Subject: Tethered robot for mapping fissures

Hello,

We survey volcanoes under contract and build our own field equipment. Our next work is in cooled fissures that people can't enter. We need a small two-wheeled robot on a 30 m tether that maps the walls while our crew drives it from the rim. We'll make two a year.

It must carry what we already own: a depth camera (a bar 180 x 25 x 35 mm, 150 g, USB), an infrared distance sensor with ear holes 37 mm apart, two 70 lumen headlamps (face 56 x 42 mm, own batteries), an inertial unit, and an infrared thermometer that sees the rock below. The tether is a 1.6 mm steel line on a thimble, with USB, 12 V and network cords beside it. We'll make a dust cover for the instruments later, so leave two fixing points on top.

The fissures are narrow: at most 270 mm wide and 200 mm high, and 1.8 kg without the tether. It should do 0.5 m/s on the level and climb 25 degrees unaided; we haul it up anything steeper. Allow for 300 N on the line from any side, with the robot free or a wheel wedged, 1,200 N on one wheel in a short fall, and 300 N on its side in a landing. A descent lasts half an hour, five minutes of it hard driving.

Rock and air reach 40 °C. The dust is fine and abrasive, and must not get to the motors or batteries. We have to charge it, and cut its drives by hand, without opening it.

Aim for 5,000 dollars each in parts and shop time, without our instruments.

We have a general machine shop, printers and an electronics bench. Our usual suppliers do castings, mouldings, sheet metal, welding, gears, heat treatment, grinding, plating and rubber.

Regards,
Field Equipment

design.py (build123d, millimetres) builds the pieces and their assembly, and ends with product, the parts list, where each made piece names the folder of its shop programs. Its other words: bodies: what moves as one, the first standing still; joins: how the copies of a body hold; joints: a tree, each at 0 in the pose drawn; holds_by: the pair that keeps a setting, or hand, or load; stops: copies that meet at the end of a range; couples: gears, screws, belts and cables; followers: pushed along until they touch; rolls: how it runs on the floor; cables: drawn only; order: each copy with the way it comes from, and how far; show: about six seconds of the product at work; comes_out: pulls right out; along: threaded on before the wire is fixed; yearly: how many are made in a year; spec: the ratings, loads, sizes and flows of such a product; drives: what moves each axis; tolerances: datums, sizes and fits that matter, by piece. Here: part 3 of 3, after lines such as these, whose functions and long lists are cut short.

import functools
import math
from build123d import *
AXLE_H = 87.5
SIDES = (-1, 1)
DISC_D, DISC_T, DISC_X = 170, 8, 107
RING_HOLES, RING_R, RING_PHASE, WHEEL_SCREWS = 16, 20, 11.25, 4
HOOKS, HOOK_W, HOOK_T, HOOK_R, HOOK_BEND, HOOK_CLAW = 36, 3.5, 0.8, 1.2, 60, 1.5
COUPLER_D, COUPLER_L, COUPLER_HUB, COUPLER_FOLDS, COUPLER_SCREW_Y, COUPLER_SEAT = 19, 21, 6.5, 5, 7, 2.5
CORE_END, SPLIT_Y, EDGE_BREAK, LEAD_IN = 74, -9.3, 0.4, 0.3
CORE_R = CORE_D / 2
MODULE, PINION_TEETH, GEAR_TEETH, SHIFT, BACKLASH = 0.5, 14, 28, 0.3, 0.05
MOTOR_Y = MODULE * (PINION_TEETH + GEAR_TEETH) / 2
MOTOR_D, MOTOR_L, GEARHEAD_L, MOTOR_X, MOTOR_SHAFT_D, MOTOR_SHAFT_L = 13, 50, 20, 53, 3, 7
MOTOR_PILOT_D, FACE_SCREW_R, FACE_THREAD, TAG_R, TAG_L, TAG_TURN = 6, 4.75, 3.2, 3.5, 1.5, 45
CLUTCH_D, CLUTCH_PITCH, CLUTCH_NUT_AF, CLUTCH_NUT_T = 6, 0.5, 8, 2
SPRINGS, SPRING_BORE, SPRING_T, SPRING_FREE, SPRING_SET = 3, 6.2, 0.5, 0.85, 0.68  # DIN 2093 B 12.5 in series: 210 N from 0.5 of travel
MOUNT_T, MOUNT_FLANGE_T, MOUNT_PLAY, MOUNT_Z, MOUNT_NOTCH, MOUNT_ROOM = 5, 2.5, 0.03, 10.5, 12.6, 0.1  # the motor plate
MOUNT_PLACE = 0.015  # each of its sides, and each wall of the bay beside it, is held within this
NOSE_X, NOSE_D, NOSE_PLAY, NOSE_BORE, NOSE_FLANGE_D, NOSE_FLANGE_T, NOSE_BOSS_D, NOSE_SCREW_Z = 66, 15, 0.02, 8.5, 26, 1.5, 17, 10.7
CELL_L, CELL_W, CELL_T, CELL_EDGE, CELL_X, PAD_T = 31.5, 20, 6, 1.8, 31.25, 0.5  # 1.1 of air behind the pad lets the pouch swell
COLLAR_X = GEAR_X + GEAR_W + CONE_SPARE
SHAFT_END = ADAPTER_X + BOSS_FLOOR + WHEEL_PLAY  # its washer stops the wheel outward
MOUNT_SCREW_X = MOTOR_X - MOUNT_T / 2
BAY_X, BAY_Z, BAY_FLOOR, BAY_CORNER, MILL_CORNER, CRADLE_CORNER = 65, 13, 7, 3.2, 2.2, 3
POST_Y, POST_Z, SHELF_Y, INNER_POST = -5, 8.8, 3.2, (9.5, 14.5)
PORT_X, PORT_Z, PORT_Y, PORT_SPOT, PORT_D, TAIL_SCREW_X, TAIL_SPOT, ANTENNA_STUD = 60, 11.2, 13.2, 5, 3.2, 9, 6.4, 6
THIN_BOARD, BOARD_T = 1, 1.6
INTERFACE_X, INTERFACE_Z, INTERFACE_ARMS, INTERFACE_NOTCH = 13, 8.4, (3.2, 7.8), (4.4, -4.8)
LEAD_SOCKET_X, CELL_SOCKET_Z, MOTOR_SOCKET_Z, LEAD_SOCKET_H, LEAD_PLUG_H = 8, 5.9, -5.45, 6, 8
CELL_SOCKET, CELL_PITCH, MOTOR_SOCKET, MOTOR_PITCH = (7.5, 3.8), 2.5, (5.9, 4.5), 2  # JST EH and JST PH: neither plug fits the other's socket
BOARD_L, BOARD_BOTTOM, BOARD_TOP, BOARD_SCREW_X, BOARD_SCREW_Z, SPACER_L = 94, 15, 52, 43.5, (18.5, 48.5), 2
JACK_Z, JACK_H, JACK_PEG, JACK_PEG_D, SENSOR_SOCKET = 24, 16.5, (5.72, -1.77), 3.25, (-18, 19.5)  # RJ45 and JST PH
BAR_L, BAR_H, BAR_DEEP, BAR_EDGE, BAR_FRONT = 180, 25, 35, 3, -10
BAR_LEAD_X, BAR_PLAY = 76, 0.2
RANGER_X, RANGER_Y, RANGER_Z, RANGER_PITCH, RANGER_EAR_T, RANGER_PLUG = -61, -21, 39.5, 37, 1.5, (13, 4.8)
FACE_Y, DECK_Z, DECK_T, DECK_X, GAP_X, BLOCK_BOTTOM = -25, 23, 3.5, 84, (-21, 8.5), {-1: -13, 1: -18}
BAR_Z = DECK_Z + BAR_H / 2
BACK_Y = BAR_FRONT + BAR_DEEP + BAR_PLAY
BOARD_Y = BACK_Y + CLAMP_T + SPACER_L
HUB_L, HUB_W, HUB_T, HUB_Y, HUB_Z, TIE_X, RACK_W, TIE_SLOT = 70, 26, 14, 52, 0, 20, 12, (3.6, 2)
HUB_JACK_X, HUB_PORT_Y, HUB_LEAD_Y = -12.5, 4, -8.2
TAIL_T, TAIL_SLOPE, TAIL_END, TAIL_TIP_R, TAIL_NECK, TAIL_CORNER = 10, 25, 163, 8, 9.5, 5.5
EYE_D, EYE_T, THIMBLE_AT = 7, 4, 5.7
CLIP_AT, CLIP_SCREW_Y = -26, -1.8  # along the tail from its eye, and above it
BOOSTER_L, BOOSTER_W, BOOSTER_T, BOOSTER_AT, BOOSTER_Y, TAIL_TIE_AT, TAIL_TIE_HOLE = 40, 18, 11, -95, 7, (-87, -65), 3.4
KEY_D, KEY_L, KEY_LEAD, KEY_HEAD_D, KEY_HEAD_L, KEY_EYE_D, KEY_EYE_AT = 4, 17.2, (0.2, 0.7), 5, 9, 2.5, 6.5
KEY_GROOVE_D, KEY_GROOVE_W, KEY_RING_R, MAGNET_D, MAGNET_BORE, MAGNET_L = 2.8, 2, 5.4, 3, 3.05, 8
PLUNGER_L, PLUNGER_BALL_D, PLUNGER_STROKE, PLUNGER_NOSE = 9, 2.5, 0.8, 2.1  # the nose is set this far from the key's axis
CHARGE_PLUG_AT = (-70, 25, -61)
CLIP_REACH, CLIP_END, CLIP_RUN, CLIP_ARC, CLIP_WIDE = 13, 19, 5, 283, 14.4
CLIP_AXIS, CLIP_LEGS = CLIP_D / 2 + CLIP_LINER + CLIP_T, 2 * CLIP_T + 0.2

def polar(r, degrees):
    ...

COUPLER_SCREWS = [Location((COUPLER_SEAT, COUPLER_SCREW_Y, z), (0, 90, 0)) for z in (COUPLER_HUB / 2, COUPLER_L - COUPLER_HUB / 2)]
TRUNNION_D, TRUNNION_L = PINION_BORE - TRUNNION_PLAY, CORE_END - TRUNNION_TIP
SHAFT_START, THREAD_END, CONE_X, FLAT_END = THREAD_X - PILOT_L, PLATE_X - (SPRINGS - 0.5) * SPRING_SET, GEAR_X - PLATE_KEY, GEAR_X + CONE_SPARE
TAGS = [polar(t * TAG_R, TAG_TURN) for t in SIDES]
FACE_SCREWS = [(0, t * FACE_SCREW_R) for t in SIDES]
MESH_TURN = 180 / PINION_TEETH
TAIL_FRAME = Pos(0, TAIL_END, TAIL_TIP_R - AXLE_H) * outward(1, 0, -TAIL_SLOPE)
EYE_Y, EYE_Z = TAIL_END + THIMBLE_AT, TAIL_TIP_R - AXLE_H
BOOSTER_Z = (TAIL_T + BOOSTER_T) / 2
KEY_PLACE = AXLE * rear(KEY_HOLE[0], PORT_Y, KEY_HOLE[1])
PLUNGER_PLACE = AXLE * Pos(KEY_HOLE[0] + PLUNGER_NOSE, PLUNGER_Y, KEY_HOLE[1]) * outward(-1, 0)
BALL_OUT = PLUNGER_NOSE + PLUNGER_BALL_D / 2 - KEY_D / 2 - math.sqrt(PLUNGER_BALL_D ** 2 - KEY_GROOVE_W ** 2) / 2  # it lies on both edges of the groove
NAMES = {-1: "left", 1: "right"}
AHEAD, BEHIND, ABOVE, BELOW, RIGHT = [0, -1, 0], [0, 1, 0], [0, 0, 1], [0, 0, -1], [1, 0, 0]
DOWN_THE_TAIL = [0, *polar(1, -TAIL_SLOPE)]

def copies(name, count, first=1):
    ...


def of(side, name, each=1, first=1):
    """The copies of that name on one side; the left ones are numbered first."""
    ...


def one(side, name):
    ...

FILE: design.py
def made(name, material, finish, **more):
    return {name: {"folder": name.lower().replace(" ", "_"), "material": material, "finish": finish, **more}}


def bought(name, what, material=None, finish=None, grams=None, **more):
    words = {"bought": what, "material": material, "finish": finish, "grams": grams, **more}
    return {name: {k: v for k, v in words.items() if v is not None}}


def thread(male, d, pitch, start, end):
    return {"male": male, "d": d, "pitch": pitch, "from": list(start), "to": list(end)}


def put(what, way=None, travel=None, **more):
    return {"put": [what] if isinstance(what, str) else what, **({"from": way, "travel": travel} if way else {}), **more}


def group(name, steps, way=None, travel=None, **more):
    return [{"group": name, "steps": steps}, put("@" + name, way, travel, **more)]


def lead(d, finish, *points):
    return {"d": d, "finish": finish, "through": [["body", [x, y, z + AXLE_H], list(way)] for x, y, z, way in points]}


def wheel_bolts(s):
    """The screws of a wheel, the washers under their heads, those under their nuts, and the nuts."""
    return of(s, "Wheel screw", WHEEL_SCREWS), of(s, "Wheel washer", WHEEL_SCREWS), of(s, "Wheel washer", WHEEL_SCREWS, 2 * WHEEL_SCREWS + 1), of(s, "Wheel nut", WHEEL_SCREWS)


def wheel_body(s):
    singles = ("Wheel disc", "Wheel adapter", "Wheel hub", "Stub axle", "Bellows coupler", "Wheel shaft", "Clutch gear", "Clutch plate", "Clutch nut", "Collar washer", "Thrust washer", "Axle washer", "Axle screw")
    return [one(s, n) for n in singles] + of(s, "Clutch spring", SPRINGS) + of(s, "Coupler screw", 2) + [c for part in wheel_bolts(s) for c in part] + of(s, "Rim hook", HOOKS)


def shaft_steps(s):
    out, inward = [s, 0, 0], [-s, 0, 0]
    stack = [one(s, "Clutch gear"), one(s, "Clutch plate"), *of(s, "Clutch spring", SPRINGS), one(s, "Clutch nut")]
    clutch = [put(one(s, "Wheel shaft")), *[put(c, inward, COLLAR_X - SHAFT_START + 2) for c in stack], put(one(s, "Collar washer"), out, OVER_SHAFT)]
    nose = [put(one(s, "Bearing nose")), put(one(s, "Outer bush"), inward, 10), put(one(s, "Shaft seal"), out, 5), put(one(s, "Nose seal"), inward, 8)]
    return [put(one(s, "Pinion trunnion"), out, TRUNNION_L + 2), *group(f"{NAMES[s]} clutch", clutch, out, CORE_END - SHAFT_START + 2),
            *group(f"{NAMES[s]} nose", nose, out, OVER_SHAFT), put(of(s, "Nose screw", 2), out, 10),
            put(one(s, "Thrust washer"), out, OVER_SHAFT), put(one(s, "Bellows coupler"), out, OVER_SHAFT), put(of(s, "Coupler screw", 2)[0], BELOW, 12)]


def motor_steps(s):
    out = [s, 0, 0]
    unit = [put(one(s, "Motor plate")), put(one(s, "Inner bush"), out, 8), put([one(s, "Gear motor"), one(s, "Motor shaft")], [-s, 0, 0], 14),
            put(of(s, "Face screw", 2), out, 12), put(one(s, "Pinion"), out, 8), put(one(s, "Cross pin"), [0, *polar(1, MESH_TURN)], 10), put(one(s, "Motor pad"), in_place="wound")]
    return group(f"{NAMES[s]} motor", unit, AHEAD, 32)  # straight down, so that the two motors' tags stay apart


def wheel_steps(s):
    out, inward = [s, 0, 0], [-s, 0, 0]
    screws, under_heads, under_nuts, nuts = wheel_bolts(s)
    disc = [put(one(s, "Wheel disc")), put(of(s, "Rim hook", HOOKS), [-1, 0, 0], 6)]
    wheel = [put(one(s, "Stub axle")), put(one(s, "Wheel hub"), out, 10), put(one(s, "Wheel adapter"), out, 20), *group(f"{NAMES[s]} disc", disc, out, 14),
             *[put(part[k::2], way, travel) for k, ways in enumerate(((inward, inward, out, out), (out, out, inward, inward)))
               for part, way, travel in zip((under_heads, screws, under_nuts, nuts), ways, (6, 28, 10, 10))]]
    return [*group(f"{NAMES[s]} wheel", wheel, out, 30), put(of(s, "Coupler screw", 2)[1], BELOW, 12), put(one(s, "Axle washer"), out, 15), put(one(s, "Axle screw"), out, 18)]


PLUG_TOP = SHELF_Y - THIN_BOARD - LEAD_PLUG_H


def motor_leads(s):
    """From the tags, through the interface board's notch and over into the plug."""
    leads = []
    for t, (y, z), colour in zip(SIDES, TAGS, ("black pvc", "red pvc")):
        x, level, mouth = s * (1 - 0.5 * t), INTERFACE_NOTCH[1] - 1 - 0.5 * t, s * (LEAD_SOCKET_X + t * MOTOR_PITCH / 2)
        leads.append(lead(0.9, colour, (s * (MOTOR_X - MOTOR_L - TAG_L / 2), MOTOR_Y + y, s * z, (0, -0.4, -1)), (x, SHELF_Y + 0.5, level, AHEAD), (x, PLUG_TOP + 1, level, AHEAD),
                          ((x + mouth) / 2, PLUG_TOP - 1.9 - 0.4 * t, level - 0.5 * t, (s, 0, 0)), (mouth, PLUG_TOP, MOTOR_SOCKET_Z, BEHIND)))
    return leads


def cell_leads(s):
    start, leads = CELL_X - CELL_L / 2, []
    for t, colour in zip(SIDES, ("red pvc", "black pvc")):
        x, mouth = s * (start - 3.6) + 0.55 * t, s * LEAD_SOCKET_X + t * CELL_PITCH / 2
        leads.append(lead(1, colour, (s * start, POST_Y + PAD_T + CELL_T / 2, 0.6 * s * t - 1, (-s, 0, 0)), (x, PLUG_TOP + 0.8, -1, AHEAD),
                          ((x + mouth) / 2, PLUG_TOP - 2.3, CELL_SOCKET_Z / 2 - 0.3, (-s * 0.5, 0, 1)), (mouth, PLUG_TOP, CELL_SOCKET_Z, BEHIND)))
    return leads


def sensor_lead(k, colour, sag):
    x, z, y, mouth = SENSOR_SOCKET[0] + 1.4 * k, DECK_Z - 1.6 + 1.2 * k, FACE_Y - 1, BOARD_Y + BOARD_T + 8
    return lead(1, colour, (RANGER_X + 2 * k, RANGER_Y - RANGER_PLUG[1], RANGER_Z - RANGER_PLUG[0], BELOW), (RANGER_X + 8, y, z, RIGHT), (-40, y, z, RIGHT), (-24, y - 2.5, z - sag, RIGHT),
                (x, FACE_Y + 6, CORE_R + 2, BEHIND), (x, BACK_Y - 1, CORE_R + 2, BEHIND), (x, BOARD_Y - 3.5, BOARD_BOTTOM + 2, BELOW), (x, BOARD_Y + 1, BOARD_BOTTOM - 3, BEHIND),
                (x, mouth, BOARD_BOTTOM - 3, BEHIND), (x, mouth + 4, BOARD_BOTTOM + 1, ABOVE), (SENSOR_SOCKET[0] + 2 * k, mouth, SENSOR_SOCKET[1], AHEAD))


def on_tail(x, y, z, way=DOWN_THE_TAIL):
    return (*(TAIL_FRAME * Pos(x, y, z)).position, way)


def tether_lead(d, finish, up, out, *start):
    """Through the cord clip, up and out from its middle, then in a slack bow past the eye and into the sleeve."""
    grip = [on_tail(CLIP_AT + s * CLIP_WIDE / 2, CLIP_SCREW_Y + CLIP_REACH + up, TAIL_T / 2 + CLIP_AXIS + out) for s in SIDES]
    return lead(d, finish, *start, *grip, (14 + 1.3 * out, EYE_Y + 4, EYE_Z + 13 + 1.3 * up, (-0.1, 1, -0.2)), (1 + out, SLEEVE_Y + 8, EYE_Z + 4 + up, BEHIND))


SLEEVE_Y, OVER_SHAFT = EYE_Y + 32, SHAFT_END - NOSE_X + 2
MOTOR = "planetary gear motor 13 x 50 mm, coreless, 3 W, 6 V, 100:1, cross-drilled 3 x 7 shaft in ball bearings with 0.05 of radial play, 150 rpm free, 0.25 N m at 0.85 A and 115 rpm"
PLUNGER = "ball plunger M4 x 9, slot, steel, 4 to 9 N"
CLIP = "P-clip 9 mm, band 12 wide, rubber-lined steel, M5"
LAMP = "LED headlamp 70 lm with three AAA cells, without its headband"
BAR = "short-range USB depth camera, 640 x 480, 75 mm baseline, 5 V 2.25 W"
RANGER = "analog infrared distance sensor, 4 to 30 cm, 5 V 0.1 W, with JST PH plug"
RATED_TORQUE, PEAK_TORQUE = 0.39, 0.5  # at 0.78 A and at the bridge's 1 A, less 15% lost in the mesh, the bushes and the seal
CORE_SOCKETS, CORE_PLUGS = (copies(f"Cell {part}", 2) + copies(f"Motor {part}", 2) for part in ("socket", "plug"))
ORANGE, RED, BLACK = "#ff7418 plastic", "#e0203c plastic", "black plastic"

product = {
    "name": "VolcanoBot 1 fissure-mapping robot",
    "yearly": 2,
    "pieces": {
        **made("Wheel disc", "TPU", "#96560f translucent plastic"),  # polyurethane plate of about 60 Shore D
        **made("Rim hook", "stainless steel 420", "stainless steel"),
        **made("Wheel adapter", "acrylic", RED),
        **made("Wheel hub", "ABS", RED),
        **made("Stub axle", "aluminium 7075-T6", "red"),
        **made("Rear housing", "aluminium 6061-T6", "black"),
        **made("Front housing", "aluminium 6061-T6", "black"),
        **made("Core window", "acrylic", "clear"),
        **made("Wheel shaft", "stainless steel 420", "stainless steel"),
        **made("Clutch gear", "alloy steel 42CrMo4", "steel"),
        **made("Clutch plate", "stainless spring steel 301", "stainless steel"),
        **made("Pinion", "alloy steel 42CrMo4", "steel"),
        **made("Pinion trunnion", "phosphor bronze", "bronze"),
        **made("Bearing nose", "aluminium 6061-T6", "black"),
        **made("Motor plate", "aluminium 7075-T6", "aluminium"),
        **made("Motor bracket", "stainless steel 304", "stainless steel"),
        **made("Cell holder", "stainless steel 304", "stainless steel"),
        **made("Switch key", "stainless steel 303", "stainless steel"),
        **made("Interface board", "FR4", "green plastic"),
        **made("Main board", "FR4", "green plastic"),
        **made("Instrument board", "FR4", "green plastic"),
        **made("Harness", "PLA", ORANGE),
        **made("Left clamp", "PLA", ORANGE),
        **made("Right clamp", "PLA", ORANGE),
        **made("Tail", "aluminium 6061-T6", "black"),
        **bought("Gear motor", MOTOR, "steel", "steel", 34, threads=[thread(False, 1.6, 0.35, (x, y, 0), (x, y, -FACE_THREAD)) for x, y in FACE_SCREWS]),
        **bought("Motor shaft", MOTOR, "hardened steel", "steel", 1),
        **bought("Inner bush", "wrapped composite bush 4 x 5.5 x 4", "mild steel strip with sintered bronze and PTFE lining", "tin-plated steel", 0.34),
        **bought("Outer bush", "wrapped composite bush 8 x 10 x 8", "mild steel strip with sintered bronze and PTFE lining", "tin-plated steel", 1.7),
        **bought("Shaft seal", "rotary shaft seal 8 x 12 x 3, nbr", "rubber NBR", "black rubber", 0.3),
        **bought("Cross pin", "slotted spring pin ISO 8752 1 x 5, heavy duty, 0.7 kN", "spring steel", "dark grey steel", 0.02),
        **bought("Motor pad", "self-adhesive foam tape 0.5 thick, wound once round the motor", "foam", "#d8b830 plastic", 0.05),
        **bought("Clutch spring", "disc spring DIN 2093 B, 12.5 x 6.2 x 0.5, 293 N", "spring steel 51CrV4", "dark grey steel", 0.36, flexible=True),
        **bought("Clutch nut", "thin panel nut M6x0.5, hexagon 8, 2 thick, steel", "steel", "zinc steel", 0.4, threads=[thread(False, CLUTCH_D, CLUTCH_PITCH, (0, 0, 0), (0, 0, CLUTCH_NUT_T))]),
        **bought("Nose seal", "ORING 13.5x1"),
        **bought("Collar washer", "glass-filled PTFE washer 8.5 x 14 x 0.5", "PTFE", "white plastic", 0.1),
        **bought("Thrust washer", "glass-filled PTFE washer 8.5 x 17 x 0.5", "PTFE", "white plastic", 0.2),
        **bought("Axle washer", "large or penny washer ISO7093 M4, 12 x 1, zinc steel", "zinc steel", "zinc steel", 0.8),
        **bought("Bellows coupler", "metal bellows coupling 19 x 21, bores 8 and 10, slit clamp hubs, 1.5 N m", "aluminium and stainless steel", "aluminium", 9,
                 threads=[thread(False, 2, 0.4, (-0.4, COUPLER_SCREW_Y, p.position.Z), (-5, COUPLER_SCREW_Y, p.position.Z)) for p in COUPLER_SCREWS]),
        **bought("Gasket", "O-ring 100 x 1.2, laid in its groove", "rubber NBR", "black rubber", 0.4),
        **bought("Vent membrane", "self-adhesive vent patch 7 mm, membrane on a polyester carrier", "PET", "white plastic", 0.02),
        **bought("Cell", "lithium polymer pouch cell 602030, 3.7 V, 300 mAh, 3 A, with protection board that balances it and has its own thermistor", "foil pouch, lithium polymer", "silver foil", 8),
        **bought("Cell pad", "self-adhesive foam tape 0.5 thick, wound once round the cell", "foam", "#d8b830 plastic", 0.2),
        **bought("Cell socket", "JST EH socket, 2 pins, top entry, 3 A", "tinned brass in nylon", "white plastic", 0.2),
        **bought("Cell plug", "JST EH plug, 2 pins, keyed, on 24 AWG leads, 3 A", "tinned bronze in nylon", "white plastic", 0.2),
        **bought("Motor socket", "JST PH socket, 2 pins, top entry, 2 A", "tinned brass in nylon", "white plastic", 0.15),
        **bought("Motor plug", "JST PH plug, 2 pins, keyed, on 26 AWG leads, 2 A", "tinned bronze in nylon", "white plastic", 0.15),

        **bought("Stack header", "board stacking pin header 2x4, 2 mm pitch, 6.5 mm bar, 2 A a pin", "brass in pbt", BLACK, 0.4),
        **bought("Stack socket", "pin socket 2x4, 2 mm pitch, 4.3 mm high, 2 A a pin", "phosphor bronze in pbt", BLACK, 0.2),
        **bought("Core camera", "board camera module 8 x 8 with video transmitter, 3.3 V 0.3 W", "plastic and glass, tinned copper pads", "#202428 plastic", 1.5),
        **bought("Antenna", "stub antenna 42 mm on an M3 stud with an insulated centre contact", "brass in TPE", BLACK, 1.5, threads=[thread(True, 3, 0.5, (0, 0, 0), (0, 0, -ANTENNA_STUD))]),
        **bought("Antenna cartridge", "coaxial antenna cartridge 2.5 x 12, 50 ohm, sprung pins ground-signal-ground, 1 mm stroke", "brass in nylon", "white plastic", 0.3),
        **bought("Lead grommet", "rubber grommet for a 2 mm lead in a 3.2 mm hole", "rubber NBR", "black rubber", 0.1),
        **bought("Charge contacts", "sprung pin block, 2 pins, 2 mm pitch, solder cups, 1 mm stroke, 2 A", "gold-plated brass in nylon", BLACK, 0.1),
        **bought("Charge plug", "moulded two-pole charging plug on its lead, keyed, 8.4 V 0.3 A", "pvc", BLACK, 3),
        **bought("Key magnet", "MAGNET 3x8"),  # neodymium N42, magnetised along its axis
        **bought("Ball plunger", PLUNGER, "mild steel", "blackened steel", 0.67, threads=[thread(True, 4, 0.7, (0, 0, -PLUNGER_L), (0, 0, 0))]),
        **bought("Plunger ball", PLUNGER, "hardened steel", "hardened steel", 0.06),
        **bought("Key ring", "pull ring 12 x 1.2, sprung open to fit", "spring steel, nickel plated", "nickel", 0.4),
        **bought("Depth camera", BAR, "ABS", BLACK, 145),
        **bought("Camera glass", BAR, "glass", "#39424e plastic", 0.4),
        **bought("Camera pilot light", BAR, "acrylic", "#58c890 plastic", 0.1),
        **bought("Camera hinge", BAR, "steel", "steel", 2),
        **bought("Distance sensor", RANGER, "ABS", "#2a2c2e plastic", 3),
        **bought("Sensor emitter", RANGER, "acrylic", "#39424e plastic", 0.1),
        **bought("Sensor receiver", RANGER, "acrylic", "#39424e plastic", 0.2),
        **bought("Sensor connector", RANGER, "nylon", "white plastic", 0.4),
        **bought("Lamp case", LAMP, "PC-ABS", "#fafafa plastic", 56),
        **bought("Lamp lens", LAMP, "PC", "clear", 2.3),
        **bought("Lamp reflector", LAMP, "PC", "chrome", 3),
        **bought("Lamp button", LAMP, "PC-ABS", "#ff6a3c plastic", 0.7),
        **bought("Lamp pad", "self-adhesive low-profile hook and loop pad 40 x 24, both halves", "nylon", BLACK, 0.8),
        **bought("Left tape", "blue masking tape, 24 mm", "crepe paper", "#1c5ce0 plastic", 0.2, flexible=True),
        **bought("Right tape", "blue masking tape, 18 mm", "crepe paper", "#1c5ce0 plastic", 0.1, flexible=True),
        **bought("USB hub", "powered USB 2 hub, three ports, 12 V in, 5 V 2 A out", "ABS", BLACK, 32),
        **bought("Camera plug", "short-grip USB-A plug of the depth camera's own lead, 5 V 0.5 A", "pvc", BLACK, 6),
        **bought("Hub plug", "short-grip USB-A plug of the hub's own upstream lead, 5 V 0.1 A", "pvc", BLACK, 6),
        **bought("USB booster", "active USB 2 extension cable, 10 m, with its repeater in the socket's head, 480 Mbit/s, 5 V 0.1 W", "pvc", BLACK, 12),
        **bought("Thermometer", "infrared thermometer MLX90614, 10 degree field, on a GY-906 breakout with right-angle header, 5 V 0.01 W", "FR4 and plated steel", "steel", 4),
        **bought("Inertial unit", "inertial unit MPU-6050 on a GY-521 breakout with straight header, 5 V 0.02 W", "FR4", "#2c4cb0 plastic", 2),
        **bought("Power plug", "DC plug 5.5 x 2.1, moulded on its cord", "pvc", BLACK, 4),
        **bought("Network jack", "RJ45 jack 8P8C, top entry", "phosphor bronze in pbt", "#404040 plastic", 3),
        **bought("Network plug", "RJ45 plug 8P8C with boot", "PC", "#b8c4d0 plastic", 3),
        **bought("Sensor socket", "JST PH socket, 3 pins, top entry", "tinned brass in nylon", "white plastic", 0.2),
        **bought("Sensor plug", "JST PH plug, 3 pins, keyed", "tinned bronze in nylon", "white plastic", 0.2),
        **bought("Hub tie", "cable tie 2.5 x 160, nylon, 80 N", "pa66", BLACK, 0.4, flexible=True),
        **bought("Tail tie", "cable tie 2.5 x 100, nylon, 80 N", "pa66", BLACK, 0.3, flexible=True),
        **bought("Cord clip", CLIP, "zinc steel", "zinc steel", 5.2),
        **bought("Clip liner", CLIP, "rubber EPDM", "black rubber", 1, flexible=True),
        **bought("Tail spacer", "aluminium round spacer M3 x 12, plain, outside 6", "aluminium", "aluminium", 0.65),
        **bought("Thimble", "wire rope thimble for 1.6 mm", "stainless steel 304", "stainless steel", 0.6),
        **bought("Swage sleeve", "swage sleeve for 1.6 mm wire rope", "copper", "copper", 1.2),
        **bought("Board spacer", "nylon spacer 2.7 x 5 x 2", "PA6", "white plastic", 0.03),
        **bought("Wheel screw", "ISO4762 M3x22", finish="stainless steel"),
        # Screws in metal threads that have no lock nut, and the clutch nuts, go on with threadlocker. Teeth, clutch faces and trunnions get molybdenum grease.
        # The plate screws are of class 12.9: a fall nose first puts 625 MPa in them.
        **{name: {"bought": size} for name, size in {
            "Dowel": "ISO2338 2x8", "Housing screw": "ISO4762 M2x6", "Bracket screw": "ISO4762 M2x4", "Holder screw": "ISO4762 M2x4", "Interface screw": "ISO4762 M2x4",
            "Main board screw": "ISO4762 M2x4", "Coupler screw": "ISO4762 M2x6", "Nose screw": "ISO4762 M2x5", "Face screw": "ISO4762 M1.6x5", "Plate screw": "ISO4762 M2x16",
            "Axle screw": "ISO7380 M4x8", "Wheel washer": "ISO7089 M3", "Wheel nut": "ISO10511 M3", "Harness insert": "INSERT M3x4", "Clamp insert": "INSERT M2.5x4", "Clamp screw": "ISO7045 M3x8",
            "Board screw": "ISO7045 M2.5x8", "Sensor screw": "TAPPING 2.9x9.5", "Tail screw": "ISO4762 M3x25",
            "Clip washer": "ISO7089 M5", "Clip screw": "ISO4762 M5x12"}.items()},
    },
    # Each wheel is one body: its clutch slips only in a fall, and its bellows winds up a little
    "bodies": {
        "body": ["Rear housing-1"],
        **{f"{NAMES[s]} wheel": wheel_body(s) for s in SIDES},
        **{f"{NAMES[s]} rotor": [one(s, "Motor shaft"), one(s, "Pinion"), one(s, "Cross pin")] for s in SIDES},
        "key": ["Switch key-1", "Key magnet-1", "Key ring-1"],
        "ball": ["Plunger ball-1"],
    },
    "joins": [
        *[[c, "Rear housing-1", "press"] for c in copies("Dowel", 2)],
        *[[c, "Rear housing-1", "glue"] for c in copies("Antenna cartridge", 2) + copies("Pinion trunnion", 2) + ["Charge contacts-1", "Lead grommet-1"]],
        *[[one(s, a), one(s, b), how] for s in SIDES for a, b, how in (
            ("Cross pin", "Motor shaft", "press"), ("Cross pin", "Pinion", "press"), ("Stub axle", "Wheel hub", "glue"), ("Bellows coupler", "Wheel shaft", "clamp"), ("Bellows coupler", "Stub axle", "clamp"),
            ("Cell pad", "Cell holder", "glue"), ("Cell", "Cell pad", "glue"), ("Motor pad", "Gear motor", "glue"),
            ("Inner bush", "Motor plate", "press"), ("Outer bush", "Bearing nose", "press"), ("Shaft seal", "Bearing nose", "press"))],
        *[[c, one(s, "Wheel disc"), "glue"] for s in SIDES for c in of(s, "Rim hook", HOOKS)],  # potted with two-part polyurethane
        ["Core window-1", "Front housing-1", "glue"], ["Vent membrane-1", "Front housing-1", "glue"],
        ["Key magnet-1", "Switch key-1", "glue"], ["Key ring-1", "Switch key-1", "linked"],
        *[[c, "Interface board-1", "solder"] for c in CORE_SOCKETS + ["Stack header-1"]],
        *[[c, "Main board-1", "solder"] for c in ("Stack socket-1", "Core camera-1")],
        *[[c, "Instrument board-1", "solder"] for c in ("Network jack-1", "Sensor socket-1", "Thermometer-1", "Inertial unit-1")],
        *[[a, b, "press"] for a, b in zip(CORE_PLUGS, CORE_SOCKETS)], ["Stack header-1", "Stack socket-1", "press"], ["Hub plug-1", "USB booster-1", "press"],
        ["Network plug-1", "Network jack-1", "press"], ["Sensor plug-1", "Sensor socket-1", "press"], ["Camera plug-1", "USB hub-1", "press"], ["Power plug-1", "USB hub-1", "press"],
        # The knurled inserts are melted in with a hot tip
        *[[c, "Harness-1", "press"] for c in copies("Harness insert", 4)],
        *[[c, f"{NAMES[s].title()} clamp-1", "press"] for s in SIDES for c in of(s, "Clamp insert", 2)],
        # A pad's halves are stuck to lamp and harness, and hook into each other
        *[[one(s, "Lamp pad"), held, "glue"] for s in SIDES for held in (one(s, "Lamp case"), "Harness-1")],
        ["Left tape-1", "Harness-1", "glue"], ["Right tape-1", "Harness-1", "glue"],
        *[[c, held, "tie"] for c in copies("Hub tie", 2) for held in ("USB hub-1", "Harness-1")],
        *[[c, held, "tie"] for c in copies("Tail tie", 2) for held in ("USB booster-1", "Tail-1")],
        ["Thimble-1", "Tail-1", "linked"],
    ],
    "joints": [
        *[{"name": f"{NAMES[s]} wheel", "type": "hinge", "on": "body", "moves": f"{NAMES[s]} wheel", "at": [s * BAY_X, 0, AXLE_H], "axis": RIGHT} for s in SIDES],
        *[{"name": f"{NAMES[s]} rotor", "type": "hinge", "on": "body", "moves": f"{NAMES[s]} rotor", "at": [s * MOTOR_X, MOTOR_Y, AXLE_H], "axis": RIGHT} for s in SIDES],
        {"name": "stop key", "type": "slide", "on": "body", "moves": "key", "at": list(KEY_PLACE.position), "axis": BEHIND, "range": [0, KEY_L + 1], "comes_out": True,
         "holds_by": ["Plunger ball-1", "Switch key-1"]},
        {"name": "detent", "type": "slide", "on": "body", "moves": "ball", "at": list(PLUNGER_PLACE.position), "axis": RIGHT, "range": [BALL_OUT - PLUNGER_STROKE, BALL_OUT]},
    ],
    "stops": [{"joint": "stop key", "at": 0, "between": ["Switch key-1", "Rear housing-1"]}],
    "followers": [{"joint": "detent", "between": ["Plunger ball-1", "Switch key-1"], "toward": -1}],
    "couples": [{"follows": f"{NAMES[s]} rotor", "drive": f"{NAMES[s]} wheel", "ratio": -GEAR_TEETH / PINION_TEETH, "between": [one(s, "Pinion"), one(s, "Clutch gear")]} for s in SIDES],
    # 70 rpm on the level, 59 rpm at the rated torque, that drives it along a wall; the crew hauls it up,
    # and over a rim with the line 50 degrees or more above the ground.
    "drives": [{"joint": f"{NAMES[s]} wheel", "by": [one(s, "Gear motor"), one(s, "Motor shaft")], "rated": RATED_TORQUE, "peak": PEAK_TORQUE, "speed": 420} for s in SIDES],
    "rolls": {"along": AHEAD, "wheels": [[f"{NAMES[s]} wheel", one(s, "Wheel disc"), *of(s, "Rim hook", HOOKS)] for s in SIDES]},
    # Rails
    #   7.4 V, 2 A: two cells in series > 3 A plugs > interface board (2 A fuse) > two pins of the stack header > main board, through the switch that the key's magnet holds closed.
    #   3.3 V, 0.15 A: the main board's regulator, for its controller, its radio and the core camera.
    #   8.4 V, 0.3 A in: a charger at the surface > charging plug > resettable fuse and diode on the main board > cells. The diode leaves the plug dead.
    #   12 V, 0.3 A: the tether's power cord, fused at the surface > USB hub > 5 V, 0.5 A for the depth camera.
    #   12 V, 0.1 A: spare pairs of the network cable > instrument board's fuse > 5 V and 3.3 V for its sensors, the thermometer and the inertial unit.
    #   4.5 V: each lamp's own cells and button.
    # Each motor: a DRV8231A bridge on the main board (pulsed to 6 V, limited to 1 A, and in reverse to what keeps the tail down) > stack header > interface board > 2 A plug > its two leads. No brakes, no encoders.
    # Depth frames: camera > USB hub > booster on the tail > laptop, by chained active cables, three of 10 m and one of 5 m, each with its repeater and fed from the laptop's 5 V.
    # Stop: pulling the key opens the reed switch and cuts the 7.4 V rail. Distance sensor: three leads to the instrument board's analog input.
    # Antennas, with their grounds, and charging lead reach the main board by sprung pins, so that the front half lifts off with no wire to undo.
    # The cord clip grips all three cords behind their plugs. They lie 1% longer in the sleeve than the steel line, which stretches 0.25% in a haul.
    "cables": [
        *[c for s in SIDES for c in motor_leads(s) + cell_leads(s)],
        lead(2, "black pvc", (-PORT_X, POST_Y + 2, -PORT_Z, BEHIND), (-PORT_X, PORT_Y + 3, -PORT_Z, BEHIND),
             (-PORT_X - 5, CHARGE_PLUG_AT[1], -18, (-0.7, 0, -0.7)), (*CHARGE_PLUG_AT[:2], CHARGE_PLUG_AT[2] + 27, BELOW)),
        sensor_lead(1, "red pvc", 1.5), sensor_lead(0, "black pvc", 1.8), sensor_lead(-1, "white pvc", 2.2),
        lead(4, "black pvc", (BAR_LEAD_X, BAR_FRONT + BAR_DEEP + 2, BAR_Z, BEHIND), (BAR_LEAD_X, HUB_Y + HUB_PORT_Y, BAR_Z - 22, BELOW), (HUB_L / 2 + 27, HUB_Y + HUB_PORT_Y, HUB_Z, (-1, 0, 0))),
        lead(4, "black pvc", (HUB_L / 2 + 6, HUB_Y + HUB_LEAD_Y, HUB_Z, RIGHT), (54, 41, -13.5, (0, -0.3, -1)), (40, 35, -27, (-1, -0.2, 0)), (22, 38, -23, (-1, 0.7, 0.2)),
             on_tail(BOOSTER_AT - 27, BOOSTER_Y, BOOSTER_Z)),
        tether_lead(5, "#b8c4d0 plastic", -0.6, -2.2, (0, BOARD_Y + BOARD_T + JACK_H + 16, JACK_Z, BEHIND), (0, 90, 10, (0, 0.55, -1)), on_tail(TAIL_TIE_AT[1], 24, 2, (0.05, 0.75, -1))),
        tether_lead(3.5, "black pvc", 2.8, 0.6, (HUB_JACK_X, HUB_Y + HUB_W / 2 + 18, HUB_Z, BEHIND), (-3, 106, -8, (0.7, 1, -0.8)), on_tail(TAIL_TIE_AT[1], 28, 7, (0.3, 0.6, -1))),
        tether_lead(4.5, "black pvc", -1.3, 2.2, on_tail(BOOSTER_AT + BOOSTER_L + 6, BOOSTER_Y, BOOSTER_Z)),
        lead(1.6, "steel", (0.8, EYE_Y + 26, EYE_Z, AHEAD), (0.8, EYE_Y + 17, EYE_Z, AHEAD), (4.9, EYE_Y, EYE_Z, AHEAD), (0, EYE_Y - 4.9, EYE_Z, (-1, 0, 0)),
             (-4.9, EYE_Y, EYE_Z, BEHIND), (-0.8, EYE_Y + 17, EYE_Z, BEHIND), (-0.8, SLEEVE_Y + 8, EYE_Z, BEHIND)),  # the line that takes the load
        lead(14, "#2c6cd0 plastic", (0, SLEEVE_Y, EYE_Z + 2.5, BEHIND), (0, SLEEVE_Y + 60, 7.2 - AXLE_H, BEHIND)),  # the first of the tether's 34 m of mesh sleeve
        {"d": 1, "finish": "black nylon", "through": [["key", list((KEY_PLACE * Pos(0, -2 * KEY_RING_R, KEY_EYE_AT)).position), [-0.4, 1, -0.4]],
                                                      *lead(1, "black nylon", (37, 78, -47, (-0.47, 1, -0.4)),
                                                            on_tail(CLIP_AT - 4.75, CLIP_SCREW_Y, TAIL_T / 2 + CLIP_LEGS + 1.5, (-0.45, 1, -0.4)))["through"]]},  # the key's pull cord, looped under the clip screw's head
    ],
    "order": [
        put("Rear housing-1"),
        put(copies("Dowel", 2) + copies("Antenna cartridge", 2), AHEAD, 16), put("Lead grommet-1", BEHIND, 12), put("Charge plug-1", BELOW, 10), put("Charge contacts-1", AHEAD, 8),
        *motor_steps(-1), *motor_steps(1),
        put(copies("Motor bracket", 2), AHEAD, 20), put(copies("Bracket screw", 8), AHEAD, 22),
        *group("interface board", [put("Interface board-1"), put(CORE_SOCKETS + ["Stack header-1"], AHEAD, 5)], AHEAD, 16), put(copies("Interface screw", 3), AHEAD, 18),
        *[step for s in SIDES for step in group(f"{NAMES[s]} cell", [put(one(s, "Cell")), put(one(s, "Cell pad"), in_place="wound"), put(one(s, "Cell holder"), AHEAD, 8)], AHEAD, 14)],
        put(copies("Holder screw", 4), AHEAD, 10), put(copies("Plate screw", 4), AHEAD, 22), *shaft_steps(-1), *shaft_steps(1), put(CORE_PLUGS, AHEAD, 12), put("Gasket-1", AHEAD, 5),
        *group("front half", [put("Front housing-1"), put("Core window-1", AHEAD, 5), put("Vent membrane-1", BEHIND, 8),
                              *group("main board", [put("Main board-1"), put("Core camera-1", AHEAD, 5), put("Stack socket-1", BEHIND, 5)], BEHIND, 12),
                              put(copies("Main board screw", 6), BEHIND, 8)], AHEAD, 14),
        put(copies("Housing screw", 4), AHEAD, 16),
        *group("harness", [put("Harness-1"), put(copies("Harness insert", 4), BEHIND, 8), put(["Left tape-1", "Right tape-1"], [1, -1, 1], 6)], RIGHT, 196),
        put(copies("Tail spacer", 4), BEHIND, 16), put("Tail-1", BEHIND, 45), put(copies("Tail screw", 4), BEHIND, 28), put("Thimble-1", in_place="opened"),
        put(["Depth camera-1", *copies("Camera glass", 3), "Camera pilot light-1", "Camera hinge-1"], BEHIND, 45),
        *[step for s in SIDES for step in group(f"{NAMES[s]} clamp", [put(f"{NAMES[s].title()} clamp-1"), put(of(s, "Clamp insert", 2), BEHIND, 8)], BEHIND, 40)],
        put(copies("Clamp screw", 4), BEHIND, 12), put(copies("Board spacer", 4), BEHIND, 8),
        *group("instrument board", [put("Instrument board-1"), put(["Network jack-1", "Sensor socket-1", "Thermometer-1", "Inertial unit-1"], BEHIND, 8)], BEHIND, 20), put(copies("Board screw", 4), BEHIND, 12),
        put(["Distance sensor-1", "Sensor emitter-1", "Sensor receiver-1", "Sensor connector-1"], AHEAD, 35), put(copies("Sensor screw", 2), AHEAD, 16), put("Sensor plug-1", BEHIND, 10),
        put(copies("Lamp pad", 2), AHEAD, 8), *[put([one(s, n) for n in ("Lamp case", "Lamp lens", "Lamp reflector", "Lamp button")], AHEAD, 15) for s in SIDES],
        put(copies("Antenna", 2), BEHIND, 14),
        *group("key", [put("Switch key-1"), put("Key magnet-1", AHEAD, 10), put("Key ring-1", in_place="opened")], BEHIND, 20),
        put(["Ball plunger-1", "Plunger ball-1"], RIGHT, 16),  # screwed in until the key lets go at 10 N
        put("USB hub-1", BEHIND, 30), put(copies("Hub tie", 2), in_place="tied"), put("Camera plug-1", RIGHT, 14),
        *wheel_steps(-1), *wheel_steps(1),
        put("Swage sleeve-1", BEHIND, 12), put(["Network plug-1", "Power plug-1"], BEHIND, 18),
        *group("booster", [put("Hub plug-1"), put("USB booster-1", DOWN_THE_TAIL, 12)], RIGHT, 14), put(copies("Tail tie", 2), in_place="tied"),
        put(["Cord clip-1", "Clip liner-1"], RIGHT, 14), put("Clip washer-1", RIGHT, 14), put("Clip screw-1", RIGHT, 18),
    ],
    # The bay's walls centre each motor plate, and with it the inner bush.
    "tolerances": {
        "Rear housing": {"features": [{"at": [MOUNT_SCREW_X, 0, t * BAY_Z], "place": MOUNT_PLACE} for t in SIDES]},
        "Motor plate": {"features": [{"at": [0, t * (BAY_Z - MOUNT_PLAY), -MOUNT_T / 2], "place": MOUNT_PLACE} for t in SIDES]},
    },
    "show": [
        {"light": True, "seconds": 0.5},
        {"move": {"roll": 280}, "seconds": 1.6},
        {"move": {"roll": 560}, "seconds": 1.6},
        {"move": {"roll": 0}, "seconds": 2.5},
    ],
    "spec": {
        "grams": 1386, "volts": 7.4, "size": [241, None, 175],
        "loads": [*[{"on": "Tail-1", "newtons": 300, "way": way, "at": [0, TAIL_END + EYE_D / 2, TAIL_TIP_R]}  # the crew hauling: free, and wedged with the line level, steep or aside
                    for way in (DOWN_THE_TAIL, BEHIND, [0, *polar(1, 50)], [*polar(1, 45), 0])],
                  {"on": "Tail-1", "newtons": 70, "way": ABOVE, "at": [0, TAIL_END, 0]},  # a knock on the skid
                  {"on": "Wheel hub-1", "newtons": 300, "way": RIGHT},  # a landing on its side
                  *[{"on": "Wheel disc-2", "newtons": 1200, "way": way, "at": [DISC_X + DISC_T / 2, y, AXLE_H + z]}  # a fall on one wheel, nose first and level
                    for way, y, z in ((BEHIND, -DISC_D / 2, 0), (ABOVE, 0, -DISC_D / 2))],
                  {"on": "Wheel disc-1", "newtons": 212, "way": RIGHT, "at": [-DISC_X - DISC_T, 0, 8]},  # a rim wedged in the haul aside
                  *[{"joint": f"{NAMES[s]} wheel", "newton_metres": PEAK_TORQUE} for s in SIDES]],
    },
}
